We sell servo amplifiers, and our customers keep asking for a small motor to go with them, for pick-and-place machines, labellers and the like. Please design a 200 W AC servo motor with an absolute encoder and two short fixed leads. A contract factory will build 60,000 a year, and I'd like it to cost about 45 dollars to make. It needs 0.637 N m at 3,000 rpm, 1.91 N m peak and 6,000 rpm at the top. The amplifier gives 200 V three-phase, 1.5 A rated and 4.5 A peak, plus 5 V, a 3.6 V battery and an RS-485 pair.

It has to bolt onto existing machines: 60 mm square flange, pilot 50 h7 by 3 mm, four 5.5 mm holes on a 70 mm circle for M5 socket screws put in from behind, and a plain 14 h6 shaft, 30 mm long. Motors sit side by side, so three sides must stay inside the flange's square; the leads come off the fourth. Keep it under 90 mm behind the mounting face and under 1.4 kg with leads. The shaft sees 196 N sideways at mid-length and 68 N along it, and the bearings should last 30,000 hours at 3,000 rpm. Nothing hangs on it, so it needn't hold when the power is off.

It runs in 40 C air and gets washed down: IP67, except at the shaft and the plugs. The angle should be true within 3 arc minutes, and the turn count has to survive power-off, including half an hour with the battery out. Give each lead at least 250 mm free, ending in 2 x 2 and 3 x 3 way plugs at 4.2 mm pitch. People will pick the motor up by its leads, so each should take an 80 N pull.

## Design

**What the numbers ask for**

0.637 N m at 3,000 rpm (314 rad/s) is 200 W. The amplifier's 1.5 A sets the torque constant at 0.637 / 1.5 = 0.42 N m/A. The side load acts 15 mm in front of the mounting face. The rest is packing: magnets, winding, two bearings and an encoder within 90 mm, inside a 60 mm square whose corners are needed for the mounting screws.

**Spending the 90 mm**

The motor comes out at 79.6 mm: 12 mm of flange, 47.6 mm of frame, 4 mm of rear bracket and 16 mm of encoder. Two choices make that possible.

- *One coil on each tooth.* An overlapping winding at this bore has ends of about 12 mm. Here the coils and their guides stand 4.9 mm past the iron. Overlapping ends would add about 14 mm and bring the motor to 94 mm.
- *The encoder disk sits on the motor shaft.* An encoder with its own two 5 mm bearings and a coupling adds about 15 mm, again past 90, and costs more. The price is that the disk must be centred during assembly.

The frame and the two end castings are aluminium, about 0.19 kg together. Zinc at 2.5 times the density would add 0.28 kg.

**Torque from a 27 mm rotor**

Ten N48SH magnets, 2.7 mm thick, sit on a sintered yoke 30.1 mm long, under aramid banding 27 mm across. The stator bore is 28 mm, which leaves a 0.5 mm gap. Rated torque asks for a gap shear of 0.637 / (2π × 0.0135² × 0.0301) = 18 kPa, reasonable for a potted winding.

The weakest magnets set that length. On a 28 mm stack, hot magnets of the lowest remanence would need about 4.8 A for the peak torque, more than the amplifier gives. With 86 sheets, 30.1 mm, they need 4.8 × 28 / 30.1 = 4.47 A.

The stator has twelve teeth, each with 72 turns of 0.45 mm wire, four coils in series per phase. I estimate 0.72 N m at 1.5 A and 2.07 N m at 4.5 A with typical magnets at 80 C, the latter up to about 4,600 rpm. At 6,000 rpm the back voltage is 0.48 × 628 / 3 = 100 V a phase, or 174 V between lines, which leaves 26 V for what the winding's own drop adds. More turns would use up that margin.

The slot opening at the bore is only about 1.1 mm, too narrow for a winding needle. So each tooth is its own stack, wound in the open and then slid into a ring by a rib and an undercut groove. Five pole pairs at 6,000 rpm give 500 Hz, hence 0.35 mm sheets, bonded by their varnish.

Current density is 1.5 / 0.159 = 9.4 A/mm². A phase has 25 m of wire, 2.7 ohm cold, so the loss is 3 × 1.5² × 2.7 = 18 W, or about 25 W with the copper at 110 C. Filled epoxy, cast under vacuum, fills the slots and leads that heat to frame and flange.

Twenty-four coil ends have to become three phases and a star point. Joining them by hand is slow and easy to get wrong 60,000 times a year. A ring-shaped board soldered onto the coil pins does it for less, and is buried in the resin.

**Bearings for 196 N**

The bearings are 50.3 mm apart and the load hangs 21 mm in front of the first. The front one carries 196 × 71.3 / 50.3 = 278 N, the rear one 82 N.

15 mm is the next standard bore above the 14 mm shaft. With 68 N of thrust and 40 N of preload, a 6202 (15 x 35 x 11, rated 7.65 kN) sees about 370 N equivalent and lasts (7650 / 370)³ million turns, about 49,000 h at 3,000 rpm. A 6002 is slimmer but reaches only about 20,000 h. The rear bearing is a 6000. At 26 mm outside it passes through the 28 mm stator bore, so the finished rotor goes in from the front.

The front bearing locates the shaft. It sits against a lip in the flange and under a steel disc held by three screws; retaining compound stops creep and takes up end play. The rear outer ring slides under a wave washer, which absorbs heat growth. Inward thrust exceeds the preload, so the press fit of the front inner ring carries it.

**A square body with its corners missing**

Each corner is relieved so that an M5 head, 8.5 mm across, passes beside the body with about 0.6 mm to spare. Between the reliefs there is room for four M3 x 55 tie screws that clamp flange, frame and bracket together. A dowel in each end of the frame sets the angle.

The frame is a 6063 extrusion, sawn and bored. A die-cast tube would need draft over 48 mm, and its bore would be machined anyway; the extrusion brings outline and tie holes with it. Flange and bracket have pockets, bosses and spigots, so they are A380 die castings with machining stock on the fitting faces.

The frame is shrunk on the stator with 0.08 mm. At 180 C its bore grows by 160 × 23.5e-6 × 55 = 0.2 mm, enough to drop over the ring.

**Reading the angle**

A glass disk with tracks of 512, 511 and 496 marks gives the position within a turn from the phases between tracks. An LED shines through it onto a detector board. The disk's bore has 0.24 mm of play on the hub, so it can be pushed true on the running shaft before its glue is set. An error of 0.004 mm at 13.5 mm radius is 1 arc minute.

A ring magnet on the hub lets the main board count turns on the battery. A 0.22 F capacitor covers a battery change: one volt of droop over an hour allows 0.22 / 3600 = 61 microamps. A 1.9 mm steel base carries the encoder, screens it from the motor's field and seats the wave washer.

**Keeping water out and leads in**

O-rings close both frame joints. Gaskets under the encoder cover and the cable hood are squeezed 20%, with solid feet beside them that stop the screws from crushing them. Each 7.2 mm lead passes a rubber bush that only seals. Behind it a sleeve crimped on the sheath bears on a plastic wall. In the hood that wall is open below, so about 7 mm² of contact carries the 80 N: 11 MPa, low for glass-filled PBT. Cover, hood and bushes are moulded.

Inside the hood the phase cores pass a slot in the frame to forked terminals. The earth core has slack and ends on a toothed tag screwed to the frame, so it comes taut last.

**Order of assembly, and what can be opened**

1. Wind the teeth, form the ring, solder on the connection board and shrink on the frame.
2. Fit the flange, solder in the power lead and cast the resin.
3. Slide in the rotor with its bearings and screw on the retaining disc.
4. Add the bracket, wave washer, encoder base and hood.
5. Fit the detector and hub, centre the disk, then add LED holder and main board.
6. Plug in the encoder lead and close the cover.

A 65 mm loop in the encoder cores lets the cover be held about 50 mm away while the plug is worked. The power lead is potted in and can't be replaced. I accept that for the cost and the seal.

**Check against the brief**

- Rated torque: to be tested. The estimate is 0.72 N m at 1.5 A, and the weakest magnets still give about 0.72 × 1.92 / 2.07 = 0.67 N m, by the ratio of the peak torques at 4.5 A.
- Peak torque: to be tested. Typical magnets give an estimated 2.07 N m at 4.5 A, and hot magnets of the lowest remanence need 4.47 A for 1.91 N m. That is less than 1% in hand, so a test with hot magnets must settle the length. The 30.1 mm stack takes some of the voltage margin at top speed.
- 6,000 rpm on 200 V: to be tested under load, with the motor cold. The back voltage is 174 V for magnets at 80 C; at 20 C they give 0.12% more per degree, which makes about 187 V. The winding's drop comes on top and has to be worked out; if the two, added as phasors, pass 200 V, we must ask you whether the amplifier can weaken the field.
- Supply and signal lines: met; four power cores on 9 A contacts for 4.5 A, and seven cores for 5 V, battery, RS-485 and shield.
- Flange, pilot and holes: met; 60 mm square, pilot 49.975 to 50.000 by 3 mm, 5.5 mm holes on 70 mm.
- Shaft: met, 13.989 to 14.000 mm. It is plain for the full 30 mm, because the step up to the 15 mm bearing seat lies behind the mounting face, in the 0.5 mm in front of the bearing. A step inside the pilot would take 1.5 mm of that length.
- Three sides within the square: met; flange and rear bracket are 60 mm across, frame and cover slightly less.
- Length: met, 79.6 mm of 90.
- Mass: met, at most 1.2 kg of 1.4 with leads.
- Shaft loads: met; bending stress is about 13 MPa at the weakest section, the undercut at the yoke's front end. Tripled for its sharp corners that is 39 MPa, where C45 stands about 250 in rotating bending. The front ring's press fit holds several hundred newtons against 68 N.
- Bearing life: met in fatigue, 49,000 h against 30,000; grease life to be worked out for the bearing's temperature, and tested.
- No holding at power-off: no brake fitted.
- IP67: to be tested. The weak spot is the rear bracket, where the cover screws' threads pass the O-ring groove with 0.47 mm of metal between. If castings leak there, they must be impregnated.
- 40 C air: to be tested. I expect about 75 C at the encoder board, so its parts, the capacitor first, must be bought for 85 C; the parts list doesn't say so yet. The power cores, rated 105 C, lie in resin beside copper at 110 C and need a higher rating.
- Angle within 3 arc minutes: to be tested; centring takes 1.
- Turn count through half an hour without battery: to be tested.
- Leads: met, about 290 mm free or more against 250, with the plugs asked for.
- 80 N pull: to be tested.
- 60,000 a year: cast, extruded, stamped and moulded parts suit it, but the pace isn't shown until winding, resin cure and disk centring are timed.
- 45 dollars: not costed; parts and work must be priced before release. The bearingless encoder, the connection board and the extruded frame serve it.

design.py (build123d, millimetres) builds the pieces and their assembly, and ends with product, the parts list, where each made piece names the folder of its shop programs. Its other words: bodies: what moves as one, the first standing still; joins: how the copies of a body hold; joints: a tree, each at 0 in the pose drawn; cables: drawn only; order: each copy with the way it comes from, and how far; show: about six seconds of the product at work; stands: false if it is held, hung or bolted down; mounted: what a wall, door or bench holds; carries: the load of its use; yearly: how many are made in a year; spec: the ratings, loads, sizes and flows of such a product; drives: what moves each axis; tolerances: datums, sizes and fits that matter, by piece. Part 1 of 3:

FILE: design.py
"""200 W AC servo motor with a 60 mm flange, an absolute encoder and two fixed leads."""

import functools
import math

from build123d import *


# Round pieces are built about z, which runs from the mounting face to the rear; y is up.
# A name that ends in _AT is a distance behind the mounting face.

# Standard faces: IEC 60072 style 60 mm servo flange, pilot 50 h7, shaft 14 h6 x 30
FLANGE = 60
FLANGE_CORNER = 3.5
EAR = 6
MOUNT_CIRCLE, MOUNT_HOLE = 70, 5.5
PILOT_D, PILOT_HIGH = 49.99, 3
SHAFT_D, SHAFT_OUT = 13.995, 30
PILOT_LIMITS, SHAFT_LIMITS = (-0.015, 0.01), (-0.006, 0.005)  # under and over the size as drawn
PILOT_RUNOUT, SHAFT_RUNOUT = 0.05, 0.02
LENGTH = 79.6
AXIS_HIGH = FLANGE / 2

# Outline that flange, frame, bracket and cover share
RELIEF, RELIEF_R, EDGE_R = 10.3, 5.5, 1.8
DRAFT, CORE_DRAFT = 1, 3
LEAD_IN, BREAK = 0.4, 0.3
FRAME_AT, BRACKET_AT, ENCODER_AT = 12, 59.6, 63.6
FRAME_ACROSS = 59.5
FRAME_LONG = BRACKET_AT - FRAME_AT
TIES = [(x, y) for x in (-15.5, 15.5) for y in (-26, 26)]
TIE_LONG, TIE_HOLE, TIE_SINK_D, TIE_SINK = 55, 3.4, 6, 3
DOWEL_PLACE, DOWEL, DOWEL_OUT, DOWEL_HOLE, DOWEL_SEAT, DOWEL_GRIP = (26, -15.5), (3, 8), 3, 3.2, 6, 0.02
PRY_WIDE, PRY_DEEP, PRY_HIGH, FRONT_PRY_DROP, REAR_PRY_DROP = 11, 1, 2, 2.5, 8

# Threads: pitch, tap drill, clearance hole
PITCH = {2: 0.4, 2.5: 0.45, 3: 0.5}
TAP_DRILL = {2: 1.6, 2.5: 2.05, 3: 2.5}
CLEAR = {2: 2.2, 2.5: 2.9, 3: 3.4}
DRILL_POINT = 140
TAP_RUN_OUT = 0.8

# Spigots and their O-rings
FRONT_BORE, STATOR_BORE = 54, 55
SPIGOT_LONG, SPIGOT_PLAY, SPIGOT_WALL = 3.5, 0.03, 1.8
CORD, GROOVE_FROM, GROOVE_WIDE, GROOVE_DEEP = 1, 1, 1.5, 0.77
GASKET_T, GASKET_GAP, GASKET_WIDE = 1.5, 1.2, 3.1  # free, squeezed and across
HOOD_GASKET_T, HOOD_GAP = 1, 0.8  # free and squeezed
HOOD_GASKET_PEG = (1.8, 1.3)

# Bearings: bore, outside, width, outside of the inner ring
FRONT_BEARING, FRONT_BEARING_AT = (15, 35, 11, 21.4), 0.5
REAR_BEARING, REAR_BEARING_AT = (10, 26, 8, 15.1), 52.3
WAVE_OD, WAVE_ID, WAVE_T = 25.6, 20.6, 0.35
WAVE_FREE, WAVE_HIGH = 2.15, 1.4  # free and fitted
LENGTH_LIMIT = 0.05  # either way, on each length that sets the wave washer's room and the code disk's gap
COLLAR_AT = FRONT_BEARING_AT + FRONT_BEARING[2]
WAVE_AT = REAR_BEARING_AT + REAR_BEARING[2]

# Front flange and bearing retainer
RECESS_D, RECESS_FLOOR = 46.6, FRONT_BEARING_AT
LIP_D, LIP_END, SEAT_PLAY = 30.6, 12.8, 0.02
POCKET_IN, POCKET_SLOPE, POCKET_FLOOR, POCKET_BOSS_D, POCKET_BOSS_TOP = 20.4, 2, 3, 5, 9
LOBE_CORES, LOBE_CORE_D = [(y, x) for x, y in TIES if (y, x) != DOWEL_PLACE], 4
FACE_SCREW_R, FACE_SCREW_ANGLES = 20.4, (90, 210, 330)
FACE_THREAD, TIE_THREAD = 6, 9.3
RETAINER_D, RETAINER_T, RETAINER_HOLE = 46.2, 0.91, 16.4
DISH_R, DISH_SLOPE, DISH_HIGH = 15, 1, 0.35

# Stator: 12 segments of 86 sheets, bonded by their varnish
TEETH, SHEETS, SHEET_T = 12, 86, 0.35
STACK = SHEETS * SHEET_T
STACK_AT, FIRST_TOOTH = 18, 110
STATOR_GRIP = 0.08  # shrink fit in the frame, of which 0.03 is left at 100 C
STATOR_R, STATOR_IN_R = (STATOR_BORE + STATOR_GRIP) / 2, 14
TOOTH_WIDE, SLOT_IN, SLOT_OUT, SLOT_RELIEF = 4.6, 15.2, 23.5, 0.3
SHOE_WIDE, SHOE_BACK = 6.2, 14.4
JOINT_AT_R, JOINT_RIB, JOINT_REACH, JOINT_PLAY, JOINT_BLEND = 25.9, 0.7, 0.55, 0.02, 0.2
PEG_AT_R, PEG_D, PEG_LONG, PEG_HOLE = 25.3, 1.5, 2, 1.7
LINER_T, LINER_CREASE, LINER_OVER, FLAP_ENDS, FLAP_PLAY = 0.125, 0.15, 1.5, (21.3, 19.3), 0.01
SADDLE_R, WINDOW = 0.4, (5.5, 2.4)
SADDLE_T = LINER_OVER + SADDLE_R
GUIDE_T, INNER_GUIDE, OUTER_GUIDE, LEAD_SLOT = 0.9, (7.2, 3.4), (10.2, 4.9), 6.8  # wide and high
INSULATOR_R, PIN_PAD_T = 26.6, 2.4
PIN_PLACE, PIN_D, PIN_LONG, PIN_DEEP, PIN_GRIP, PIN_HOLE = (24.75, 2.2), 1, 6, 1.8, 0.01, 1.3
PIN_KNURL_D, PIN_RIB, PIN_RIBS = 1.15, 0.14, 6
WIRE_D, WIRE_OVER_ENAMEL, LAYER_PITCH, WRAP_TURNS = 0.45, 0.51, 0.44, 3
LAYERS = (3, 4, 5, 6, 6)  # in five bands of three turns each, 72 turns
COIL_IN, COIL_OUT, COIL_WINDOW = SLOT_IN + LINER_T, SLOT_OUT - LINER_T, TOOTH_WIDE + 2 * LINER_T
BAND, BUILDS = (COIL_OUT - COIL_IN) / len(LAYERS), [WIRE_OVER_ENAMEL + (n - 1) * LAYER_PITCH for n in LAYERS]
# Each step of the coil: where it begins and ends along the tooth, and how thick it is
COIL_STEPS = [(COIL_IN + BUILDS.index(build) * BAND, COIL_IN + (BUILDS.index(build) + BUILDS.count(build)) * BAND, build) for build in sorted(set(BUILDS))]
TOOTH_ANGLES = [FIRST_TOOTH + k * 360 / TEETH for k in range(TEETH)]

# Connection board and the resin over it
BOARD_T = 1
LINK_BOARD_AT = STACK_AT + STACK + OUTER_GUIDE[1]
LINK_BOARD_OD, LINK_BOARD_ID = 52.6, 32.4
LANE_X, LANE_PITCH, FAN_FROM = -2.2, 2.1, 22.2  # the three phase cores lie side by side on the board
FEED_Y, FEED_PITCH, FEED_HOLE = 18, 4.4, 1.3
FEEDS = [(LANE_X + side * FEED_PITCH, FEED_Y) for side in (-1, 0, 1)]  # U, V, W
LANES = [LANE_X + side * LANE_PITCH for side in (-1, 0, 1)]
FORK_D, FORK_HIGH, FORK_SLOT = 1.8, 2, 1
RESIN_AT, RESIN_COVER, RESIN_LINING = BRACKET_AT - SPIGOT_LONG - BREAK, 1, 0.25

# Rotor
POLES, YOKE_D, YOKE_BORE, YOKE_RIB = 10, 21.2, 14, (1, 0.6)
MAGNET_T, MAGNET_CROWN, BOND, ROTOR_D = 2.7, 9, 0.03, 27
JOURNAL_FROM, COLLAR_D, NECK_D = FRONT_BEARING_AT, 19.4, 13  # the step up to it begins at the mounting face
JOURNAL_OVER, YOKE_GRIP = 0.01, 0.022  # m5 under the bearings, shrink fit in the yoke
FRONT_LIMITS, YOKE_LIMITS, REAR_LIMITS = (-0.003, 0.005), (-0.004, 0.004), (-0.004, 0.002)  # seats 15 m5, 14 p5 and 10 m5
STUB_D, STUB_FROM, STUB_END, STUB_THREAD, STUB_CENTRE_D = 8, 60.9, 65.3, 7, 4
UNDERCUT_WIDE, UNDERCUT_DEEP = 1.1, 0.25
TIP_CHAMFER, CENTRE_D, CENTRE_PILOT, CENTRE_DEEP = 0.5, 2.2, 1, 2.2

# Rear bracket
BRACKET_T, BRACKET_EDGE = ENCODER_AT - BRACKET_AT, 0.8
BASE_AT = WAVE_AT + WAVE_HIGH
BASE_T = round(ENCODER_AT - BASE_AT, 2)
BOSS_D, BOSS_LONG, BRACKET_WEB, BRACKET_RIBS = 30.4, 7, 3.1, 2
COVER_SCREWS = [(x, y) for x in (-17.5, 17.5) for y in (-17.5, 17.5)]
COVER_THREAD = 5.4
COVER_PEGS, COVER_PEG_D, COVER_PEG_LONG = [(-25.1, 11.6), (25.1, 11.6)], 2.5, 2
COVER_PEG_HOLE = (2.9, 2.2)
WELL_D, WELL_LOBE_R, WELL_CORNER = 45.3, 6.3, 2.5  # the well for the encoder base

# Encoder
BASE_PLAY, BASE_HOLE, PIN_NOTCH = 0.15, 17, (11.2, 17.6)
BASE_SCREW_R, BASE_SCREW_ANGLES = 20.3, (90, 202, 338)
DISK_D, DISK_T, DISK_AT, TRACK_R = 32, 1, 66.3, 13.5
TRACK_MARKS, TRACK_PITCH, TRACK_WIDE = (496, 512, 511), 1, 0.8  # segment, master and nonius track
CENTRING_R, CENTRING_ROOM = 15.4, 0.2
HUB_AT, HUB_D, HUB_FLANGE_D, HUB_FLANGE_T, HUB_WEB = 61.5, 12, 16, 1.2, 2
HUB_PILOT_D, HUB_PLAY, HUB_SINK_D = 10, 0.02, 6
SPACER_T, PUSH_RING_T, PUSH_RING_HIGH = 0.5, 0.25, 0.9
COUNT_MAGNET, COUNT_MAGNET_AT, COUNT_SENSOR_R = (12, 8, 3), 69.1, 5.5
MAIN_BOARD_AT, MAIN_BOARD_D, MAIN_BOARD_FLAT, MAIN_BOARD_NOTCH = 73.1, 44.4, 16.8, 6.7
HOLDER_OD, HOLDER_WALL, HOLDER_BOSS_D, HOLDER_PLAY = 36, 1.3, 4.9, 0.2
HOLDER_SCREWS = [(-19.8, 0), (19.8, 0)]
SEAT_WIDE, SEAT_T, SEAT_IN = 7.8, 4, 9.6
DETECTOR_WIDE, DETECTOR_IN, DETECTOR_R = 22, 8.2, 22.6
DETECTOR_SCREWS = [(-8.4, -18.3), (8.4, -18.3)]
HEADER_Y, HEADER_PINS, HEADER_PITCH, HEADER_HOLE = -19.5, 8, 1.27, 0.65
HEADER_XS = [(k - (HEADER_PINS - 1) / 2) * HEADER_PITCH for k in range(HEADER_PINS)]
HEADER_PIN, HEADER_WIDE, HEADER_SOCKET_HIGH, HEADER_IN = 0.4, 2.1, 4.3, 3
LED_PITCH, LED_HOLE, LED_SEAT, LED_STAND_OFF = 2.54, 0.8, (4.8, 5.7, 0.9), 0.4
LED_CAN, LED_FLANGE, LED_LENS, LED_LEAD = (4.7, 3.6), (5.4, 0.3), (3.8, 1), 0.45  # TO-46, across and high
SOCKET_PLACE, SOCKET_TURN, SOCKET = (6.7, -8.3), 90, (9, 5.35, 3.1)  # Molex Pico-Clasp, 7 ways
LOOP_X, LOOP_HIGH, LOOP_R, DROP_X = -13, 3.1, 6, 8.5  # the lead's spare loop over the main board

# Encoder cover
COVER_SEAM, COVER_FOOT_D = 0.4, 9.2
COVER_AT = ENCODER_AT + COVER_SEAM
COVER_HIGH = LENGTH - COVER_AT
COVER_ACROSS, COVER_BASE, COVER_PAD_FROM, COVER_WALL, COVER_DRAFT = 59.6, 3, 9, 1.8, 1.5
CUP_D, CUP_EDGE, SCALLOP_R, SCALLOP_BLEND = 49.6, 1.6, 3.4, 2.2
CUP_IN_R, BUMP_R = CUP_D / 2 - COVER_WALL, 5.9
OUTLET_X, OUTLET_AT, OUTLET_TOP, OUTLET_D = 7.5, 70.7, 33.5, 11.2
OUTLET_BORE, OUTLET_DEEP, STOP_SEAT_Y = 8.8, 8.5, 22.8

# Stop sleeve, crimped on each lead's sheath
STOP_D, STOP_BORE, STOP_LONG, STOP_TAIL, STOP_WAY, STOP_PLAY = 8.4, 6.6, 2.5, 0.3, 7.4, 0.2

# Cable hood: x along the motor, from its two screws; z up from its rim
CABLE_D, JACKET_WALL, CABLE_GRIP, CORE_D, SIGNAL_D = 7.2, 0.9, 0.08, 1.8, 0.8
CORE_LAY_R, CORE_BEND, SIGNAL_BEND = 1.3, 3 * CORE_D, 3 * SIGNAL_D
HOOD_AT, HOOD_SCREW_Y = 53.9, 10.3
HOOD_FRONT, HOOD_BACK, HOOD_WIDE, HOOD_HIGH, HOOD_DRAFT = -11.3, 6.9, 16.4, 10.9, 1.5
HOOD_EARS, HOOD_EAR_FROM, HOOD_SCALLOP, HOOD_EDGE = 27.4, 2.9, 3, 1.2
HOOD_BASE, HOOD_WING_FROM = 2.4, -4
HOOD_ROOF, HOOD_PAD = 1.6, (7.8, 5)
HOOD_ROOM_FROM, HOOD_ROOM_TO, HOOD_ROOM_WIDE, HOOD_ROOM_CORNER, BULKHEAD_T = -9.8, 4.3, 12.2, 1, 1.2
WASHER_T, SPRING_WASHER_T = 0.5, 0.6
BUSH_R, BUSH_BORE, BUSH_SQUEEZE, BUSH_HIGH, BUSH_NOSE = 4.6, 6.9, 0.15, 4.7, 1
BUSH_COLLAR, BUSH_COLLAR_T, BUSH_PLAY = 11.8, 1.2, 0.05
BULKHEAD_BACK = HOOD_ROOM_FROM + BUSH_COLLAR_T + 2 * BUSH_PLAY + BULKHEAD_T
WIRE_SLOT, WIRE_SLOT_AT = (7.4, 3), LINK_BOARD_AT + BOARD_T + CORE_D / 2
EARTH_PLACE, TAG_TURN, EARTH_WASHER, EARTH_SCREW_LONG = (-2, 3.05), 12, (5.6, 3.1, 1), 4
TAG_T, TAG_EYE, TAG_TAB, TAG_RISE = 0.45, 5.5, (3, 2.4), 35
HOOD_RIM_HIGH = AXIS_HIGH + FRAME_ACROSS / 2 + HOOD_GAP

# Rating label
LABEL, LABEL_AT, LABEL_T = (39.5, 22.5), 37, 0.1

# Plugs, of the Mini Universal MATE-N-LOK kind: x toward the mating end, from the rear face
WAY_PITCH, SILO_LONG, CONTACT_D, CONTACT_LONG = 4.2, 9.5, 2.2, 15
POWER_BODY, POWER_SILO, POWER_RIM = (15.5, 10.2), 3.5, (1.8, 11.6)
SIGNAL_BODY, SIGNAL_SILO, SIGNAL_RIM = (15, 13.6), 3.8, (1.2, 14.6)
SHELL_LONG, SHELL_HIGH, SHELL_NECK, SHELL_WIDE, SHELL_FLARE = 19.4, 20.6, 11.4, 17.4, (8.6, 13.6)
SHELL_SCREW, SHELL_SEAT, SHELL_TAB = (4.2, 6.4), 4, (6.2, 15.8, 1.6, 1.2)
SIGNAL_PLUG_IN = 15.5
SLEEVE_D, SLEEVE_LONG, SLEEVE_NECK_D, SLEEVE_NECK = 7.9, 10, 5.8, 5

UP = (Align.CENTER, Align.CENTER, Align.MIN)
DOWN = (Align.CENTER, Align.CENTER, Align.MAX)


def tan(degrees):
    return math.tan(math.radians(degrees))


def polar(radius, degrees):
    return radius * math.cos(math.radians(degrees)), radius * math.sin(math.radians(degrees))


MOUNT_HOLES = [polar(MOUNT_CIRCLE / 2, angle) for angle in range(45, 360, 90)]
FACE_SCREWS = [polar(FACE_SCREW_R, angle) for angle in FACE_SCREW_ANGLES]
BASE_SCREWS = [polar(BASE_SCREW_R, angle) for angle in BASE_SCREW_ANGLES]


def half_section(*corners):
    """What a round piece shows on one side of its axis, from (radius, z) corners."""
    with BuildSketch(Plane.XZ) as section:
        Polygon(*corners, align=None)
    return section.sketch


def body_outline(across, z=0):
    """The square with a relief at each corner for the mounting bolt and its key."""
    with BuildSketch(Plane.XY.offset(z)) as outline:
        Rectangle(across, across - 2 * RELIEF)
        Rectangle(across - 2 * RELIEF, across)
        fillet([v for v in outline.vertices() if abs(abs(v.X) - abs(v.Y)) < 0.01], RELIEF_R)
        fillet([v for v in outline.vertices() if max(abs(v.X), abs(v.Y)) > across / 2 - 0.01], EDGE_R)
    return outline.sketch


def drafted(outline, high, angle):
    """An outline drawn out along z, its sides leaning in by the draft angle."""
    root = Plane((0, 0, outline.vertices()[0].Z), z_dir=(0, 0, math.copysign(1, high)))
    with BuildPart() as prism:
        extrude(outline, amount=abs(high), dir=root.z_dir)
        draft([f for f in prism.faces() if abs(f.normal_at().Z) < 0.5], root, angle)
    return prism.part


def point_length(d):
    return d / 2 / tan(DRILL_POINT / 2)


def blind_hole(d, deep):
    """A drilled hole from z = 0 down."""
    with BuildPart() as hole:
        revolve(half_section((0, 0), (d / 2, 0), (d / 2, -deep), (0, -deep - point_length(d))), Axis.Z)
    return hole.part


def tapped_hole(d, deep):
    """A blind thread from z = 0 down, with the tap drill's run-out."""
    with BuildPart() as hole:
        Cylinder(d / 2, deep, align=DOWN)
        add(blind_hole(TAP_DRILL[d], deep + TAP_RUN_OUT))
    return hole.part


def spigot_corners(bore, root, way):
    """Outside of a spigot with its O-ring groove, from its root to its tip."""
    r = (bore - SPIGOT_PLAY) / 2
    steps = [(r, 0), (r, GROOVE_FROM), (r - GROOVE_DEEP, GROOVE_FROM), (r - GROOVE_DEEP, GROOVE_FROM + GROOVE_WIDE),
             (r, GROOVE_FROM + GROOVE_WIDE), (r, SPIGOT_LONG - LEAD_IN), (r - LEAD_IN, SPIGOT_LONG)]
    return [(radius, root + way * along) for radius, along in steps]


# Housing

def pry_notches(drop, z):
    """A screwdriver's way into a joint with the frame, on both sides."""
    with BuildSketch(Plane.XY.offset(z)) as notches:
        with Locations((-FLANGE / 2, -drop), (FLANGE / 2, -drop)):
            Rectangle(2 * PRY_HIGH, PRY_WIDE)
    return notches.sketch


def flange_pocket():
    """Cored ring round the front bearing's boss, with a boss for each face screw"""
    spigot_in, spigot_end = FRONT_BORE / 2 - SPIGOT_WALL, FRAME_AT + SPIGOT_LONG
    with BuildPart() as pocket:
        with BuildSketch(Plane.XZ) as section:
            Polygon((0, LIP_END), (POCKET_IN - POCKET_SLOPE, LIP_END), (POCKET_IN, POCKET_BOSS_TOP),
                    (POCKET_IN + (POCKET_BOSS_TOP - POCKET_FLOOR) * tan(CORE_DRAFT), POCKET_FLOOR),
                    (spigot_in - (spigot_end - POCKET_FLOOR) * tan(CORE_DRAFT), POCKET_FLOOR),
                    (spigot_in, spigot_end), (0, spigot_end), align=None)
            fillet(section.vertices().group_by(Axis.Y)[0], 1)
        revolve(axis=Axis.Z)
        with BuildSketch(Plane.XY.offset(POCKET_FLOOR)):
            with Locations(*FACE_SCREWS):
                Circle(POCKET_BOSS_D / 2)
        extrude(amount=POCKET_BOSS_TOP - POCKET_FLOOR, taper=CORE_DRAFT, mode=Mode.SUBTRACT)
    return pocket.part


def flange_body():
    pilot = PILOT_D / 2
    with BuildPart() as body:
        with BuildSketch():
            RectangleRounded(FLANGE, FLANGE, FLANGE_CORNER)
        extrude(amount=EAR, taper=DRAFT)
        add(drafted(body_outline(FLANGE), FRAME_AT, DRAFT))
        revolve(half_section((0, 0), (pilot, 0), (pilot, BREAK - PILOT_HIGH), (pilot - BREAK, -PILOT_HIGH), (0, -PILOT_HIGH)), Axis.Z)
        revolve(half_section((0, FRAME_AT), *spigot_corners(FRONT_BORE, FRAME_AT, 1), (0, FRAME_AT + SPIGOT_LONG)), Axis.Z)
        add(flange_pocket(), mode=Mode.SUBTRACT)
        # The three lobes that have no tie screw or dowel are cored
        with BuildSketch(Plane.XY.offset(FRAME_AT)):
            with Locations(*LOBE_CORES):
                Circle(LOBE_CORE_D / 2)
        extrude(amount=POCKET_FLOOR - FRAME_AT, taper=CORE_DRAFT, mode=Mode.SUBTRACT)
        extrude(pry_notches(FRONT_PRY_DROP, FRAME_AT), amount=-PRY_DEEP, taper=CORE_DRAFT, mode=Mode.SUBTRACT)
    return body.part


def flange_bore_corners():
    """Recess for the retainer, bearing seat 35 H7 and its lip."""
    recess, seat = RECESS_D / 2, (FRONT_BEARING[1] + SEAT_PLAY) / 2
    return [(recess + BREAK, -PILOT_HIGH), (recess, BREAK - PILOT_HIGH), (recess, RECESS_FLOOR), (seat + LEAD_IN, RECESS_FLOOR),
            (seat, RECESS_FLOOR + LEAD_IN), (seat, COLLAR_AT), (LIP_D / 2, COLLAR_AT), (LIP_D / 2, LIP_END)]


def make_front_flange():
    with BuildPart() as flange:
        add(flange_body())
        revolve(half_section((0, -PILOT_HIGH), *flange_bore_corners(), (0, LIP_END)), Axis.Z, mode=Mode.SUBTRACT)
        with Locations(*MOUNT_HOLES):
            Cylinder(MOUNT_HOLE / 2, EAR, align=UP, mode=Mode.SUBTRACT)
        with Locations(*[Location((x, y, RECESS_FLOOR), (180, 0, 0)) for x, y in FACE_SCREWS]):
            add(tapped_hole(2.5, FACE_THREAD), mode=Mode.SUBTRACT)
        with Locations(*[(x, y, FRAME_AT) for x, y in TIES]):
            add(tapped_hole(3, TIE_THREAD), mode=Mode.SUBTRACT)
        with Locations((*DOWEL_PLACE, FRAME_AT)):
            add(blind_hole(DOWEL_HOLE, TIE_THREAD), mode=Mode.SUBTRACT)
    return flange.part


def retainer_corners(hole, rim):
    """The rear face. The flat rim lies unbent on the recess floor and the outer ring, which are flush; the middle is dished clear of the inner ring."""
    return [(hole, -DISH_HIGH), (DISH_R, -DISH_HIGH), (DISH_R + DISH_SLOPE, 0), (rim, 0)]


def retainer_front(hole, rim):
    """The front face, one thickness before the rear one."""
    shift = RETAINER_T * math.tan(math.atan2(DISH_HIGH, DISH_SLOPE) / 2)
    return [(r + shift * (k in (1, 2)), z - RETAINER_T) for k, (r, z) in enumerate(retainer_corners(hole, rim))]


def make_bearing_retainer():
    ends = RETAINER_HOLE / 2, RETAINER_D / 2
    with BuildPart() as retainer:
        revolve(half_section(*retainer_front(*ends), *retainer_corners(*ends)[::-1]), Axis.Z)
        with Locations(*FACE_SCREWS):
            Hole(CLEAR[2.5] / 2)
    return retainer.part


def frame_bore_corners():
    """From the front end to the rear end; the stator stops on the shoulder."""
    front, rear, shoulder = FRONT_BORE / 2, STATOR_BORE / 2, STACK_AT - FRAME_AT
    return [(front + LEAD_IN, 0), (front, 2 * LEAD_IN), (front, shoulder), (rear, shoulder), (rear, FRAME_LONG - 2 * LEAD_IN), (rear + LEAD_IN, FRAME_LONG)]


def make_frame():
    with BuildPart() as frame:
        extrude(body_outline(FRAME_ACROSS), amount=FRAME_LONG)
        with Locations(*TIES):
            Hole(TIE_HOLE / 2)
        revolve(half_section((0, 0), *frame_bore_corners(), (0, FRAME_LONG)), Axis.Z, mode=Mode.SUBTRACT)
        # A dowel in each end clocks the flange and the bracket
        with Locations(Location((*DOWEL_PLACE, 0), (180, 0, 0)), (*DOWEL_PLACE, FRAME_LONG)):
            add(blind_hole(DOWEL[0] - DOWEL_GRIP, DOWEL_SEAT), mode=Mode.SUBTRACT)
        # Under the hood: the way for the phase cores, the earth's thread and the hood's two threads
        with BuildSketch(Plane.XZ.offset(-FRAME_ACROSS / 2)):
            with Locations((LANE_X, WIRE_SLOT_AT - FRAME_AT)):
                SlotOverall(*WIRE_SLOT)
            with Locations((EARTH_PLACE[1], HOOD_AT + EARTH_PLACE[0] - FRAME_AT)):
                Circle(3 / 2)
            with Locations((-HOOD_SCREW_Y, HOOD_AT - FRAME_AT), (HOOD_SCREW_Y, HOOD_AT - FRAME_AT)):
                Circle(2.5 / 2)
        extrude(amount=RELIEF, mode=Mode.SUBTRACT)
    return frame.part


def bracket_body():
    spigot_in, floor = STATOR_BORE / 2 - SPIGOT_WALL, BASE_AT - BRACKET_AT - BRACKET_WEB
    with BuildPart() as bracket:
        add(drafted(body_outline(FLANGE, BRACKET_T), -BRACKET_T, DRAFT))
        fillet(bracket.faces().sort_by(Axis.Z)[0].edges(), BRACKET_EDGE / 2)
        extrude(pry_notches(REAR_PRY_DROP, 0), amount=PRY_DEEP, taper=CORE_DRAFT, mode=Mode.SUBTRACT)
        revolve(half_section((0, 0), *spigot_corners(STATOR_BORE, 0, -1), (0, -SPIGOT_LONG)), Axis.Z)
        # Cored ring between spigot and bearing boss
        revolve(half_section((0, floor), (BOSS_D / 2, floor), (BOSS_D / 2, -BOSS_LONG), (0, -BOSS_LONG)), Axis.Z)
        with BuildSketch(Plane.XZ) as core:
            lean = tan(CORE_DRAFT)
            Polygon((BOSS_D / 2 - (BOSS_LONG + floor) * lean, -BOSS_LONG), (spigot_in + (BOSS_LONG - SPIGOT_LONG) * lean, -BOSS_LONG),
                    (spigot_in - (SPIGOT_LONG + floor) * lean, floor), (BOSS_D / 2, floor), align=None)
            fillet(core.vertices().group_by(Axis.Y)[-1], 0.8)
        revolve(axis=Axis.Z, mode=Mode.SUBTRACT)
        # Bosses for the cover's screws; ribs for the holder's screws
        with BuildSketch(Plane.XY.offset(floor)):
            with Locations(*COVER_SCREWS):
                Circle(3.2)
            Circle(spigot_in + 0.6, mode=Mode.INTERSECT)
        extrude(amount=-floor - SPIGOT_LONG, taper=CORE_DRAFT)
        with BuildSketch(Plane.XY.offset(floor)):
            with Locations(*HOLDER_SCREWS):
                Rectangle(12.4, HOLDER_BOSS_D + 0.6)
            Circle(spigot_in + 0.6, mode=Mode.INTERSECT)
        extrude(amount=-floor - BRACKET_RIBS, taper=CORE_DRAFT)
    return bracket.part


def bracket_bore_corners():
    """Bearing seat 26 H7, in which the outer ring slides."""
    seat = REAR_BEARING[1] / 2
    return [(seat + LEAD_IN, -BOSS_LONG), (seat, LEAD_IN - BOSS_LONG), (seat, BRACKET_T)]


def lobed(radius, lobe, corner, z=0):
    """A circle that passes inside the cover's four screws."""
    with BuildSketch(Plane.XY.offset(z)) as outline:
        Circle(radius)
        with Locations(*COVER_SCREWS):
            Circle(lobe, mode=Mode.SUBTRACT)
        fillet(outline.vertices(), corner)
    return outline.sketch


def well_outline(inset=0, z=0):
    return lobed(WELL_D / 2 - inset, WELL_LOBE_R + inset, WELL_CORNER - inset, z)


def make_rear_bracket():
    with BuildPart() as bracket:
        add(bracket_body())
        # The well centres and clocks the encoder base, and leaves a land for the gasket inside the screws
        extrude(well_outline(z=BRACKET_T), amount=-BASE_T, mode=Mode.SUBTRACT)
        chamfer(bracket.faces().sort_by(Axis.Z)[-1].inner_wires()[0].edges(), BREAK)
        revolve(half_section((0, -BOSS_LONG), *bracket_bore_corners(), (0, BRACKET_T)), Axis.Z, mode=Mode.SUBTRACT)
        with Locations(Pos(Z=BRACKET_T)):
            with Locations(*TIES):
                CounterBoreHole(TIE_HOLE / 2, TIE_SINK_D / 2, TIE_SINK)
            with Locations(*COVER_SCREWS):
                add(tapped_hole(3, COVER_THREAD), mode=Mode.SUBTRACT)
            with Locations(*COVER_PEGS):
                add(blind_hole(*COVER_PEG_HOLE), mode=Mode.SUBTRACT)
            with Locations(*HOLDER_SCREWS, *BASE_SCREWS, *DETECTOR_SCREWS):
                Hole(2 / 2)
            with Locations(DOWEL_PLACE):
                Hole(DOWEL_HOLE / 2)
    return bracket.part


def make_rating_label():
    with BuildPart() as label:
        with BuildSketch():
            RectangleRounded(*LABEL, 1)
        extrude(amount=LABEL_T)
    return label.part


# Stator: one segment lies along +x

def segment_wedge():
    with BuildSketch() as wedge:
        Polygon((0, 0), polar(STATOR_BORE, -180 / TEETH), polar(STATOR_BORE, 180 / TEETH), align=None)
    return wedge.sketch


def slot_outline():
    """The half slot on each side of the tooth."""
    slot = [(SHOE_WIDE, SHOE_WIDE / 2), (SHOE_BACK, SHOE_WIDE / 2), (SLOT_IN, TOOTH_WIDE / 2), (SLOT_OUT, TOOTH_WIDE / 2), (SLOT_OUT, SLOT_OUT), (SHOE_WIDE, SLOT_OUT)]
    with BuildSketch() as slots:
        Polygon(*slot, align=None)
        mirror(about=Plane.XZ)
        add(segment_wedge(), mode=Mode.INTERSECT)
    return slots.sketch


def make_lamination():
    with BuildPart() as lamination:
        with BuildSketch() as sheet:
            Circle(STATOR_R)
            Circle(STATOR_IN_R, mode=Mode.SUBTRACT)
            add(segment_wedge(), mode=Mode.INTERSECT)
            add(slot_outline(), mode=Mode.SUBTRACT)
            # Room for the liner's crease
            with Locations((SLOT_OUT, 0)), GridLocations(0, TOOTH_WIDE, 1, 2):
                Circle(SLOT_RELIEF, mode=Mode.SUBTRACT)
            # The rib on one edge of the yoke slides into the undercut groove of the next segment, so that the ring holds together
            for side, radius, mode in ((1, JOINT_RIB, Mode.ADD), (-1, JOINT_RIB + JOINT_PLAY, Mode.SUBTRACT)):
                with Locations(Rot(Z=side * 180 / TEETH) * Pos(JOINT_AT_R, JOINT_REACH)):
                    Circle(radius, mode=mode)
                fillet(sheet.vertices().sort_by_distance((*polar(JOINT_AT_R, side * 180 / TEETH), 0))[:2], JOINT_BLEND)
            with Locations((PEG_AT_R, 0)):
                Circle(PEG_HOLE / 2, mode=Mode.SUBTRACT)
        extrude(amount=SHEET_T)
    return lamination.part


def flap_line(x, depth):
    """A point so deep under the slot's middle."""
    return x, x * tan(180 / TEETH) - depth / math.cos(math.pi / TEETH)


def liner_section():
    """A channel along the tooth. Its legs line shoe and yoke, and their ends are folded over the coil, where they overlap as phase insulation."""
    half = LINER_T / 2
    shoe, yoke, tooth, under = SLOT_IN + half, SLOT_OUT - half, TOOTH_WIDE / 2 + half, half + LINER_T + FLAP_PLAY
    with BuildSketch() as section:
        with BuildLine():
            FilletPolyline(flap_line(FLAP_ENDS[0], half), flap_line(shoe, half), (shoe, tooth), (yoke, tooth), flap_line(yoke, under), flap_line(FLAP_ENDS[1], under),
                           radius=LINER_CREASE + half)
        trace(line_width=LINER_T)
    return section.sketch


def make_slot_liner():
    """It overlaps both end insulators."""
    with BuildPart() as liner:
        extrude(liner_section(), amount=STACK / 2 + LINER_OVER, both=True)
    return liner.part


def make_end_insulator():
    """Saddle and guides continue the slot's walls, behind the liner's overhang."""
    with BuildPart() as insulator:
        with BuildSketch(Plane.YZ.offset(SLOT_OUT)) as saddle:
            Rectangle(TOOTH_WIDE, SADDLE_T, align=(Align.CENTER, Align.MIN))
            fillet(saddle.vertices().group_by(Axis.Y)[-1], SADDLE_R)
        extrude(amount=SLOT_IN - GUIDE_T / 2 - SLOT_OUT)
        with Locations(((SLOT_IN + SLOT_OUT) / 2, 0)):
            Box(*WINDOW, SADDLE_T, align=UP, mode=Mode.SUBTRACT)
        with BuildSketch():
            with Locations((SLOT_IN - GUIDE_T / 2, 0)):
                Rectangle(GUIDE_T, INNER_GUIDE[0])
        extrude(amount=INNER_GUIDE[1], taper=DRAFT / 2)
        with BuildSketch():
            with Locations((SLOT_OUT, 0)):
                Rectangle(STATOR_R, OUTER_GUIDE[0], align=(Align.MIN, Align.CENTER))
            Circle(INSULATOR_R, mode=Mode.INTERSECT)
        extrude(amount=PIN_PAD_T)
        # Two posts guide the coil and carry the connection board; the coil's two pins stand between them
        post = (OUTER_GUIDE[0] - LEAD_SLOT) / 2
        with BuildSketch(Plane.XY.offset(PIN_PAD_T)):
            with Locations((SLOT_OUT + GUIDE_T / 2, 0)), GridLocations(0, post + LEAD_SLOT, 1, 2):
                Rectangle(GUIDE_T, post)
        extrude(amount=OUTER_GUIDE[1] - PIN_PAD_T)
        with Locations((PIN_PLACE[0], 0, PIN_PAD_T)), GridLocations(0, 2 * PIN_PLACE[1], 1, 2):
            Cylinder((PIN_D - PIN_GRIP) / 2, PIN_DEEP, align=DOWN, mode=Mode.SUBTRACT)
        with Locations((PEG_AT_R, 0)):
            Cylinder(PEG_D / 2, PEG_LONG, align=DOWN)
    return insulator.part


def make_coil_pin():
    """The ribs of its knurled foot cut into the end insulator, whatever the moulded hole's scatter."""
    with BuildPart() as pin:
        Cylinder(PIN_D / 2, PIN_LONG, align=UP)
        chamfer(pin.edges().filter_by(GeomType.CIRCLE), BREAK)
        with BuildSketch(Plane.XY.offset(LEAD_IN)):
            with PolarLocations(PIN_KNURL_D / 2 - PIN_RIB, PIN_RIBS):
                RegularPolygon(PIN_RIB, 3)
        extrude(amount=PIN_DEEP - 2 * LEAD_IN)
    return pin.part


def coil_ends():
    """The start and the end of a coil, each wrapped round its pin."""
    high = WRAP_TURNS * WIRE_OVER_ENAMEL
    with BuildPart() as ends:
        with Locations((PIN_PLACE[0], 0, STACK / 2 + PIN_PAD_T)), GridLocations(0, 2 * PIN_PLACE[1], 1, 2):
            Cylinder(PIN_D / 2 + WIRE_OVER_ENAMEL, high, align=UP)
            with Locations(Location((0, 0, high / 2), (0, -90, 0))):
                Cylinder(WIRE_D / 2, PIN_PLACE[0] - COIL_OUT + WIRE_D, align=UP)
    return ends.part


def make_coil():
    """The winding, about the middle of the stack. Every second tooth is wound the other way round."""
    # The turns are drawn as their envelope
    steps = [(x, COIL_WINDOW / 2 + build) for *ends, build in COIL_STEPS for x in ends]
    with BuildPart() as coil:
        with BuildSketch() as section:
            Polygon((COIL_OUT, COIL_WINDOW / 2), *steps[::-1], (COIL_IN, COIL_WINDOW / 2), align=None)
            fillet([v for v in section.vertices() if any(math.dist((v.X, v.Y), p) < 0.01 for p in (*steps[::2], steps[-1]))], 0.35)
            fillet(section.vertices().group_by(Axis.Y)[0], WIRE_OVER_ENAMEL / 2)
        y, z = COIL_WINDOW / 2 - SADDLE_R, STACK / 2 + SADDLE_T - SADDLE_R
        side = extrude(amount=z)
        corner = revolve(side.faces().sort_by(Axis.Z)[-1], Axis((0, y, z), (1, 0, 0)), 90)
        extrude(corner.faces().filter_by(Plane.XZ).sort_by(Axis.Y)[0], amount=y, dir=(0, -1, 0))
        mirror(about=Plane.XZ)
        mirror(about=Plane.XY)
        add(coil_ends())
        with Locations((PIN_PLACE[0], 0)), GridLocations(0, 2 * PIN_PLACE[1], 1, 2):
            Cylinder(PIN_D / 2, STACK, align=UP, mode=Mode.SUBTRACT)
    return coil.part


def wound_tooth():
    """The room that a tooth's coil, liners, insulators and pins take in the resin."""
    with BuildPart() as winding:
        for start, end, build in COIL_STEPS:
            with BuildSketch(Plane.YZ.offset(start)):
                RectangleRounded(COIL_WINDOW + 2 * build, STACK + 2 * (SADDLE_T + build), SADDLE_R + build)
            extrude(amount=end - start)
        with Locations(Pos(Z=STACK / 2), Rot(X=180) * Pos(Z=STACK / 2)):
            add(make_end_insulator())
        add(coil_ends())
        with Locations((PIN_PLACE[0], 0, STACK / 2)), GridLocations(0, 2 * PIN_PLACE[1], 1, 2):
            Cylinder(PIN_D / 2, PIN_PAD_T - PIN_DEEP + PIN_LONG, align=UP)
    return winding.part


def lined_slots():
    """The room inside a tooth's two liners."""
    under = 2 * LINER_T + FLAP_PLAY
    with BuildSketch() as room:
        Polygon((COIL_IN, COIL_WINDOW / 2), (COIL_OUT, COIL_WINDOW / 2), flap_line(COIL_OUT, under), flap_line(FLAP_ENDS[1] - LINER_T, under),
                flap_line(FLAP_ENDS[1] - LINER_T, LINER_T), flap_line(COIL_IN, LINER_T), align=None)
        fillet(room.vertices().group_by(Axis.Y)[-1], LINER_CREASE)
        mirror(about=Plane.XZ)
    return room.sketch


def phase_lane(phase, top):
    """A phase core's corners on the connection board, from its terminal outward."""
    fan = [(LANES[phase], FAN_FROM)] if LANES[phase] != LANE_X else []
    return [FEEDS[phase], *fan, (LANES[phase], top)]


def make_potting():
    """The resin that closes the slots, wraps the coil ends, buries the connection board and leads the heat into the flange"""
    middle, spigot_end, board_top = STACK_AT + STACK / 2, FRAME_AT + SPIGOT_LONG, LINK_BOARD_AT + BOARD_T
    wall, boss, bore, boss_end = STATOR_BORE / 2, BOSS_D / 2 + 0.3, STATOR_IN_R + 0.2, BRACKET_AT - BOSS_LONG - 0.5
    with BuildPart() as potting:
        add(flange_pocket())
        Cylinder(bore, spigot_end, align=UP, mode=Mode.SUBTRACT)
        revolve(half_section((bore, spigot_end), (FRONT_BORE / 2, spigot_end), (FRONT_BORE / 2, STACK_AT), (wall, STACK_AT), (wall, RESIN_AT),
                             (boss, RESIN_AT), (boss, boss_end), (bore, boss_end)), Axis.Z)
        # A pad covers the three terminals, and a tongue lines the frame's slot round their cores
        with BuildSketch(Plane.XY.offset(RESIN_AT)):
            with Locations((LANE_X, FEED_Y)):
                Rectangle(3 * FEED_PITCH, wall)
            Circle(wall - SPIGOT_WALL - 0.5, mode=Mode.INTERSECT)
            Circle(boss, mode=Mode.SUBTRACT)
        extrude(amount=board_top + FORK_HIGH + RESIN_COVER - RESIN_AT)
        with BuildPart() as tongue:
            with BuildSketch(Plane.XZ.offset(-FRAME_ACROSS / 2)):
                with Locations((LANE_X, WIRE_SLOT_AT)):
                    SlotOverall(*WIRE_SLOT)
            extrude(amount=SPIGOT_LONG)
            Cylinder(wall, BRACKET_AT, align=UP, mode=Mode.SUBTRACT)
        with BuildSketch(Plane.XZ.offset(-FRAME_ACROSS / 2)):
            with Locations((LANE_X, WIRE_SLOT_AT)):
                SlotOverall(*(size - 2 * RESIN_LINING for size in WIRE_SLOT))
        extrude(amount=FRAME_ACROSS / 2 - wall + SPIGOT_WALL, mode=Mode.SUBTRACT)
        # It seals the earth screw's tip
        with Locations(Location((EARTH_PLACE[1], FRAME_ACROSS / 2 + TAG_T + EARTH_WASHER[2], HOOD_AT + EARTH_PLACE[0]), (-90, 0, 0))):
            Cylinder(3 / 2, EARTH_SCREW_LONG, align=DOWN, mode=Mode.SUBTRACT)
        with BuildSketch(Plane.XY.offset(board_top)):
            for corners in (phase_lane(phase, wall - SPIGOT_WALL) for phase in range(len(FEEDS))):
                with BuildLine(mode=Mode.PRIVATE) as lane:
                    if len(corners) > 2:
                        FilletPolyline(*corners, radius=CORE_BEND)
                    else:
                        Line(*corners)
                SlotArc(lane.wire(), CORE_D)
        extrude(amount=FORK_HIGH, mode=Mode.SUBTRACT)
        with Locations((0, 0, LINK_BOARD_AT)):
            add(tube(LINK_BOARD_OD, LINK_BOARD_ID, BOARD_T), mode=Mode.SUBTRACT)
        with BuildSketch(Plane.XY.offset(STACK_AT)):
            Circle(STATOR_BORE)
            with PolarLocations(0, TEETH, FIRST_TOOTH):
                add(slot_outline(), mode=Mode.SUBTRACT)
        extrude(amount=STACK, mode=Mode.SUBTRACT)
        # It fills the liners round the coils; what soaks in between the turns is left out
        with BuildSketch(Plane.XY.offset(middle)):
            RegularPolygon(SLOT_OUT, TEETH, major_radius=False, rotation=FIRST_TOOTH + 180 / TEETH)
            RegularPolygon(SLOT_IN, TEETH, major_radius=False, rotation=FIRST_TOOTH + 180 / TEETH, mode=Mode.SUBTRACT)
            with PolarLocations(0, TEETH, FIRST_TOOTH):
                add(lined_slots(), mode=Mode.SUBTRACT)
        extrude(amount=STACK / 2 + LINER_OVER, both=True, mode=Mode.SUBTRACT)
        with Locations((0, 0, middle)), PolarLocations(0, TEETH, FIRST_TOOTH):
            add(wound_tooth(), mode=Mode.SUBTRACT)
    return potting.part


def coil_pins():
    """Where the 24 pins pass the connection board, counter-clockwise from the first tooth."""
    spread = math.degrees(math.atan2(PIN_PLACE[1], PIN_PLACE[0]))
    return [polar(math.hypot(*PIN_PLACE), angle + side * spread) for angle in TOOTH_ANGLES for side in (-1, 1)]


def make_connection_board():
    with BuildPart() as board:
        with BuildSketch():
            Circle(LINK_BOARD_OD / 2)
            Circle(LINK_BOARD_ID / 2, mode=Mode.SUBTRACT)
            with Locations(*coil_pins()):
                Circle(PIN_HOLE / 2, mode=Mode.SUBTRACT)
            with Locations(*FEEDS):
                Circle(FEED_HOLE / 2, mode=Mode.SUBTRACT)
        extrude(amount=BOARD_T)
    return board.part


def make_phase_terminal():
    """It stands on the connection board; the core lies in its fork, along y, and is soldered from above."""
    with BuildPart() as terminal:
        Cylinder(FORK_D / 2, FORK_HIGH, align=UP)
        Cylinder(FEED_HOLE / 2 - 0.05, BOARD_T, align=DOWN)
        with Locations((0, 0, (CORE_D - FORK_SLOT) / 2)):
            Box(FORK_SLOT, FORK_D, FORK_HIGH, align=UP, mode=Mode.SUBTRACT)
    return terminal.part


# Rotor

FRONT_JOURNAL, REAR_JOURNAL = FRONT_BEARING[0] + JOURNAL_OVER, REAR_BEARING[0] + JOURNAL_OVER
YOKE_SEAT, STUB_SEAT = YOKE_BORE + YOKE_GRIP, STUB_D - HUB_PLAY
# Each ground seat: diameter, from, to
SHAFT_SEATS = [(SHAFT_D, -SHAFT_OUT, JOURNAL_FROM - TIP_CHAMFER), (FRONT_JOURNAL, JOURNAL_FROM, COLLAR_AT), (YOKE_SEAT, STACK_AT, STACK_AT + STACK),
               (REAR_JOURNAL, REAR_BEARING_AT, STUB_FROM), (STUB_SEAT, STUB_FROM, STUB_END)]
# Each undercut beside a shoulder: the seat's diameter, from
UNDERCUTS = [(FRONT_JOURNAL, COLLAR_AT - UNDERCUT_WIDE), (YOKE_SEAT, STACK_AT), (REAR_JOURNAL, REAR_BEARING_AT)]


def shaft_corners(stock=0):
    """The outline from the tip to the rear end, with so much stock a side on the ground seats."""
    out, front, yoke, rear, stub = (d / 2 + stock for d, _, _ in SHAFT_SEATS)
    collar, neck, yoke_end = COLLAR_D / 2, NECK_D / 2, STACK_AT + STACK
    return [(out - TIP_CHAMFER, -SHAFT_OUT), (out, TIP_CHAMFER - SHAFT_OUT), (out, JOURNAL_FROM - TIP_CHAMFER), (front, JOURNAL_FROM),
            (front, COLLAR_AT), (collar - BREAK, COLLAR_AT), (collar, COLLAR_AT + BREAK), (collar, STACK_AT - BREAK), (collar - BREAK, STACK_AT),
            (yoke, STACK_AT), (yoke, yoke_end), (neck, yoke_end + 1), (neck, REAR_BEARING_AT - BREAK), (neck - BREAK, REAR_BEARING_AT),
            (rear, REAR_BEARING_AT), (rear, STUB_FROM - LEAD_IN), (rear - LEAD_IN, STUB_FROM), (stub, STUB_FROM),
            (stub, STUB_END - LEAD_IN), (stub - LEAD_IN, STUB_END)]


def make_shaft():
    with BuildPart() as shaft:
        revolve(half_section((0, -SHAFT_OUT), *shaft_corners(), (0, STUB_END)), Axis.Z)
        for d, start in UNDERCUTS:
            with BuildSketch(Plane.XZ):
                with Locations((d / 2 - UNDERCUT_DEEP, start)):
                    Rectangle(1, UNDERCUT_WIDE, align=Align.MIN)
            revolve(axis=Axis.Z, mode=Mode.SUBTRACT)
        # Centre hole DIN 332 A1
        with Locations(Location((0, 0, -SHAFT_OUT), (180, 0, 0))):
            add(blind_hole(CENTRE_PILOT, CENTRE_DEEP), mode=Mode.SUBTRACT)
        revolve(half_section((0, -SHAFT_OUT), (CENTRE_D / 2, -SHAFT_OUT), (0, CENTRE_D / 2 / tan(30) - SHAFT_OUT)), Axis.Z, mode=Mode.SUBTRACT)
        # Thread for the hub's screw, with a 60 degree centre
        with Locations((0, 0, STUB_END)):
            add(tapped_hole(3, STUB_THREAD), mode=Mode.SUBTRACT)
        revolve(half_section((0, STUB_END), (0, STUB_END - STUB_CENTRE_D / 2 / tan(30)), (STUB_CENTRE_D / 2, STUB_END)), Axis.Z, mode=Mode.SUBTRACT)
    return shaft.part


def yoke_outline():
    with BuildSketch() as outline:
        Circle(YOKE_D / 2)
        with PolarLocations(YOKE_D / 2, POLES, 180 / POLES):
            RectangleRounded(2 * YOKE_RIB[1], YOKE_RIB[0], 0.3)
    return outline.sketch


def make_rotor_yoke():
    with BuildPart() as yoke:
        extrude(yoke_outline(), amount=STACK)
        Hole(YOKE_BORE / 2)
        chamfer([e for e in yoke.edges().filter_by(GeomType.CIRCLE) if abs(e.radius - YOKE_BORE / 2) < 0.01], LEAD_IN)
    return yoke.part

def make_rotor_magnet():
    """Ten crowned poles in twelve slots cog with 0.004 N m from peak to peak, 0.7% of the rated torque."""
    with BuildPart() as magnet:
        with BuildSketch() as section:
            with Locations((YOKE_D / 2 + MAGNET_T - MAGNET_CROWN, 0)):
                Circle(MAGNET_CROWN)
            Circle(YOKE_D / 2 + BOND, mode=Mode.SUBTRACT)
            apex = (YOKE_RIB[0] / 2 + 0.1) / math.sin(math.pi / POLES)
            with Locations((apex, 0)):
                Polygon((0, 0), polar(ROTOR_D, -180 / POLES), polar(ROTOR_D, 180 / POLES), align=None, mode=Mode.INTERSECT)
            fillet(section.vertices(), 0.3)
        extrude(amount=STACK)
    return magnet.part


def tube(outside, inside, long):
    with BuildPart() as ring:
        Cylinder(outside / 2, long, align=UP)
        Hole(inside / 2)
    return ring.part


def make_banding():
    """Its resin fills the hollows between the magnets' crowns."""
    with BuildPart() as banding:
        with BuildSketch():
            Circle(ROTOR_D / 2)
            with PolarLocations(YOKE_D / 2 + MAGNET_T - MAGNET_CROWN, POLES):
                Circle(MAGNET_CROWN + BOND, mode=Mode.SUBTRACT)
        extrude(amount=STACK)
    return banding.part


# Encoder

def base_outline():
    """Notches take the holder's two bosses and the header's pins."""
    with BuildSketch() as outline:
        add(well_outline(BASE_PLAY))
        with Locations(*[(x + math.copysign(WELL_D / 4, x), y) for x, y in HOLDER_SCREWS]):
            SlotCenterToCenter(WELL_D / 2, HOLDER_BOSS_D + 2 * HOLDER_PLAY, mode=Mode.SUBTRACT)
        with Locations((0, -PIN_NOTCH[1])):
            RectangleRounded(PIN_NOTCH[0], WELL_D, 1, align=(Align.CENTER, Align.MAX), mode=Mode.SUBTRACT)
        fillet([v for v in outline.vertices() if math.hypot(v.X, v.Y) > WELL_D / 2 - BASE_PLAY - 0.01 and min(abs(v.X), abs(v.Y)) < PIN_NOTCH[0] / 2 + 0.01], 1)
    return outline.sketch


def make_encoder_base():
    """It carries the encoder, screens it from the motor's field, and is the wave washer's seat."""
    with BuildPart() as base:
        extrude(base_outline(), amount=BASE_T)
        Hole(BASE_HOLE / 2)
        with Locations(*BASE_SCREWS, *DETECTOR_SCREWS):
            Hole(CLEAR[2] / 2)
    return base.part


def hub_corners():
    """The hub's outside, from its front end to its rear end."""
    step, shoulder = DISK_AT - HUB_AT, COUNT_MAGNET_AT - HUB_AT
    pilot, nose, end = (HUB_PILOT_D - 0.04) / 2, (COUNT_MAGNET[1] - 0.1) / 2, shoulder + COUNT_MAGNET[2]
    return [(HUB_D / 2 - BREAK, 0), (HUB_D / 2, BREAK), (HUB_D / 2, step - HUB_FLANGE_T), (HUB_FLANGE_D / 2, step - HUB_FLANGE_T), (HUB_FLANGE_D / 2, step),
            (pilot, step), (pilot, shoulder - BREAK), (pilot - BREAK, shoulder), (nose, shoulder), (nose, end - BREAK), (nose - BREAK, end)]


def make_disk_hub():
    seat, end = STUB_END - HUB_AT, hub_corners()[-1][1]
    with BuildPart() as hub:
        revolve(half_section((STUB_D / 2 + BREAK, 0), *hub_corners(), (HUB_SINK_D / 2, end), (HUB_SINK_D / 2, seat + HUB_WEB), (CLEAR[3] / 2, seat + HUB_WEB),
                             (CLEAR[3] / 2, seat), (STUB_D / 2, seat), (STUB_D / 2, BREAK)), Axis.Z)
    return hub.part


def make_code_disk():
    """The phases of its three tracks give the angle within a turn. Its bore leaves room to push the centring ring true to the axis."""
    # An eighth of each track's marks is drawn
    with BuildPart() as disk:
        add(tube(DISK_D, HUB_PILOT_D + CENTRING_ROOM, DISK_T))
        with BuildSketch():
            Circle(CENTRING_R + 0.1)
            Circle(CENTRING_R - 0.1, mode=Mode.SUBTRACT)
            for k, marks in enumerate(TRACK_MARKS, -1):
                with PolarLocations(TRACK_R + k * TRACK_PITCH, marks // 8):
                    Rectangle(TRACK_WIDE, 0.6)
        extrude(amount=0.05, mode=Mode.SUBTRACT)
    return disk.part


def make_disk_spacer():
    return tube(HUB_FLANGE_D, HUB_PILOT_D, SPACER_T)


def make_push_on_ring():
    grip, root, rim = hub_corners()[5][0] - 0.02, HUB_PILOT_D / 2 + 1.4, HUB_FLANGE_D / 2 - 0.3
    with BuildPart() as ring:
        revolve(half_section((grip, PUSH_RING_HIGH - PUSH_RING_T), (root, 0), (rim, 0), (rim, PUSH_RING_T), (root, PUSH_RING_T), (grip, PUSH_RING_HIGH)), Axis.Z)
        with PolarLocations(grip, 6):
            Box(2.6, 0.8, PUSH_RING_HIGH, align=UP, mode=Mode.SUBTRACT)
    return ring.part


def make_count_magnet():
    """The turn counter stands over the ring, not over its bore: 47 mT along the axis and 30 mT round it, and 27 or more with the gap 0.5 off."""
    with BuildPart() as magnet:
        add(tube(*COUNT_MAGNET))
        chamfer(magnet.edges().filter_by(GeomType.CIRCLE), 0.2)
    return magnet.part


def make_led_holder():
    """Dust ring with the LED's seat. The main board lies on z = 0, and z runs toward the bracket, on which the two bosses stand."""
    high, outer, inner = MAIN_BOARD_AT - ENCODER_AT - HOLDER_PLAY, HOLDER_OD / 2, HOLDER_OD / 2 - HOLDER_WALL
    lean, long = high * tan(DRAFT), MAIN_BOARD_AT - BASE_AT
    with BuildPart() as holder:
        revolve(half_section((inner, 0), (outer, 0), (outer - lean, high), (inner + lean, high)), Axis.Z)
        with Locations(*HOLDER_SCREWS):
            Cone(HOLDER_BOSS_D / 2 + long * tan(DRAFT), HOLDER_BOSS_D / 2, long, align=UP)
        with BuildSketch():
            with Locations((0, -outer)):
                RectangleRounded(SEAT_WIDE, 2 * (outer - SEAT_IN), 1.5)
            Circle(outer - HOLDER_WALL / 2, mode=Mode.INTERSECT)
        extrude(amount=SEAT_T, taper=DRAFT)
        with Locations(*HOLDER_SCREWS):
            Cone(CLEAR[2] / 2, CLEAR[2] / 2 + long * tan(DRAFT), long, align=UP, mode=Mode.SUBTRACT)
        with Locations(Location((0, -TRACK_R), (180, 0, 0))):
            CounterBoreHole(LED_SEAT[0] / 2, LED_SEAT[1] / 2, LED_SEAT[2])
        # Notch over the detector board
        with BuildSketch(Plane.XY.offset(high)):
            with Locations((0, -outer)):
                Rectangle(DETECTOR_WIDE + 0.6, outer)
        extrude(amount=-BOARD_T - HOLDER_PLAY, taper=CORE_DRAFT, mode=Mode.SUBTRACT)
    return holder.part


def detector_outline():
    with BuildSketch() as outline:
        with Locations((0, -DETECTOR_IN)):
            Rectangle(DETECTOR_WIDE, DETECTOR_R, align=(Align.CENTER, Align.MAX))
        Circle(DETECTOR_R, mode=Mode.INTERSECT)
        fillet(outline.vertices(), 1.5)
    return outline.sketch


def make_detector_board():
    with BuildPart() as board:
        extrude(detector_outline(), amount=BOARD_T)
        with Locations(*DETECTOR_SCREWS):
            Hole(CLEAR[2] / 2)
        with Locations(*[(x, HEADER_Y) for x in HEADER_XS]):
            Hole(HEADER_HOLE / 2)
    return board.part


def main_board_outline():
    with BuildSketch() as outline:
        Circle(MAIN_BOARD_D / 2)
        with Locations((0, MAIN_BOARD_FLAT)):
            Rectangle(MAIN_BOARD_D, RELIEF, align=(Align.CENTER, Align.MIN), mode=Mode.SUBTRACT)
        with Locations(*COVER_SCREWS):
            Circle(MAIN_BOARD_NOTCH, mode=Mode.SUBTRACT)
    return outline.sketch


def make_encoder_board():
    with BuildPart() as board:
        extrude(main_board_outline(), amount=BOARD_T)
        with Locations(*HOLDER_SCREWS):
            Hole(CLEAR[2] / 2)
        with Locations(*[(x, HEADER_Y) for x in HEADER_XS]):
            Hole(HEADER_HOLE / 2)
        with Locations((0, -TRACK_R)), GridLocations(LED_PITCH, 0, 2, 1):
            Hole(LED_HOLE / 2)
    return board.part


def make_board_header():
    """It stands on the detector board."""
    stack = MAIN_BOARD_AT - ENCODER_AT - BOARD_T - HEADER_SOCKET_HIGH
    with BuildPart() as header:
        with Locations((0, 0, 0), (0, 0, stack - 1.5)):
            Box(HEADER_PINS * HEADER_PITCH, HEADER_WIDE, 1.5, align=UP)
        with Locations(*[(x, 0, -BOARD_T - 0.7) for x in HEADER_XS]):
            Box(HEADER_PIN, HEADER_PIN, BOARD_T + 0.7 + stack + HEADER_IN, align=UP)
    return header.part


def make_header_socket():
    """It hangs under the main board, which therefore comes off without unsoldering."""
    with BuildPart() as socket:
        Box(HEADER_PINS * HEADER_PITCH + 0.4, HEADER_WIDE, HEADER_SOCKET_HIGH, align=DOWN)
        with Locations(*[(x, 0, -HEADER_SOCKET_HIGH) for x in HEADER_XS]):
            Box(HEADER_PIN - 0.02, HEADER_PIN - 0.02, HEADER_IN + 0.6, align=UP, mode=Mode.SUBTRACT)
        with Locations(*[(x, 0) for x in HEADER_XS]):
            Box(HEADER_PIN, HEADER_PIN / 2, BOARD_T + 0.7, align=UP)
    return socket.part


def make_led():
    """Its lens makes the light parallel, so that the marks throw sharp shadows on the detector's reticle."""
    can, lens = LED_CAN[1], LED_LENS[1]
    with BuildPart() as led:
        Cylinder(LED_FLANGE[0] / 2, LED_FLANGE[1], align=UP)
        Cylinder(LED_CAN[0] / 2, can, align=UP)
        radius = (LED_LENS[0] ** 2 / 4 + lens ** 2) / 2 / lens
        with Locations((0, 0, can + lens - radius)):
            Sphere(radius)
        with GridLocations(LED_PITCH, 0, 2, 1):
            Cylinder(LED_LEAD / 2, LED_STAND_OFF + BOARD_T + 0.7, align=DOWN)
    return led.part


def make_lead_socket():
    """Side-entry socket; its mouth looks along +y."""
    with BuildPart() as socket:
        Box(*SOCKET, align=UP)
        with Locations((0, 0.6, 0.4)):
            Box(SOCKET[0] - 1, SOCKET[1] - 1.2, SOCKET[2] - 0.9, align=UP, mode=Mode.SUBTRACT)
    return socket.part


def make_lead_plug():
    with BuildPart() as plug:
        with Locations((0, 0.6, 0.4)):
            Box(SOCKET[0] - 0.96, SOCKET[1] - 1.2, SOCKET[2] - 0.9, align=UP)
        with Locations((0, SOCKET[1] / 2 + 0.7, 0.1)):
            Box(SOCKET[0], 1.4, SOCKET[2] - 0.1, align=UP)
        # Thumb pad of its latch, whose barb inside the socket is left out
        with Locations((0, SOCKET[1] / 2 + 1.4, SOCKET[2] - 0.6)):
            Box(3, 1.2, 0.6, align=UP)
        with Locations((0, SOCKET[1] / 2 + 1.4, SOCKET[2] / 2)), GridLocations(1, 0, 7, 1):
            Box(0.8, 2, 1, mode=Mode.SUBTRACT)
    return plug.part
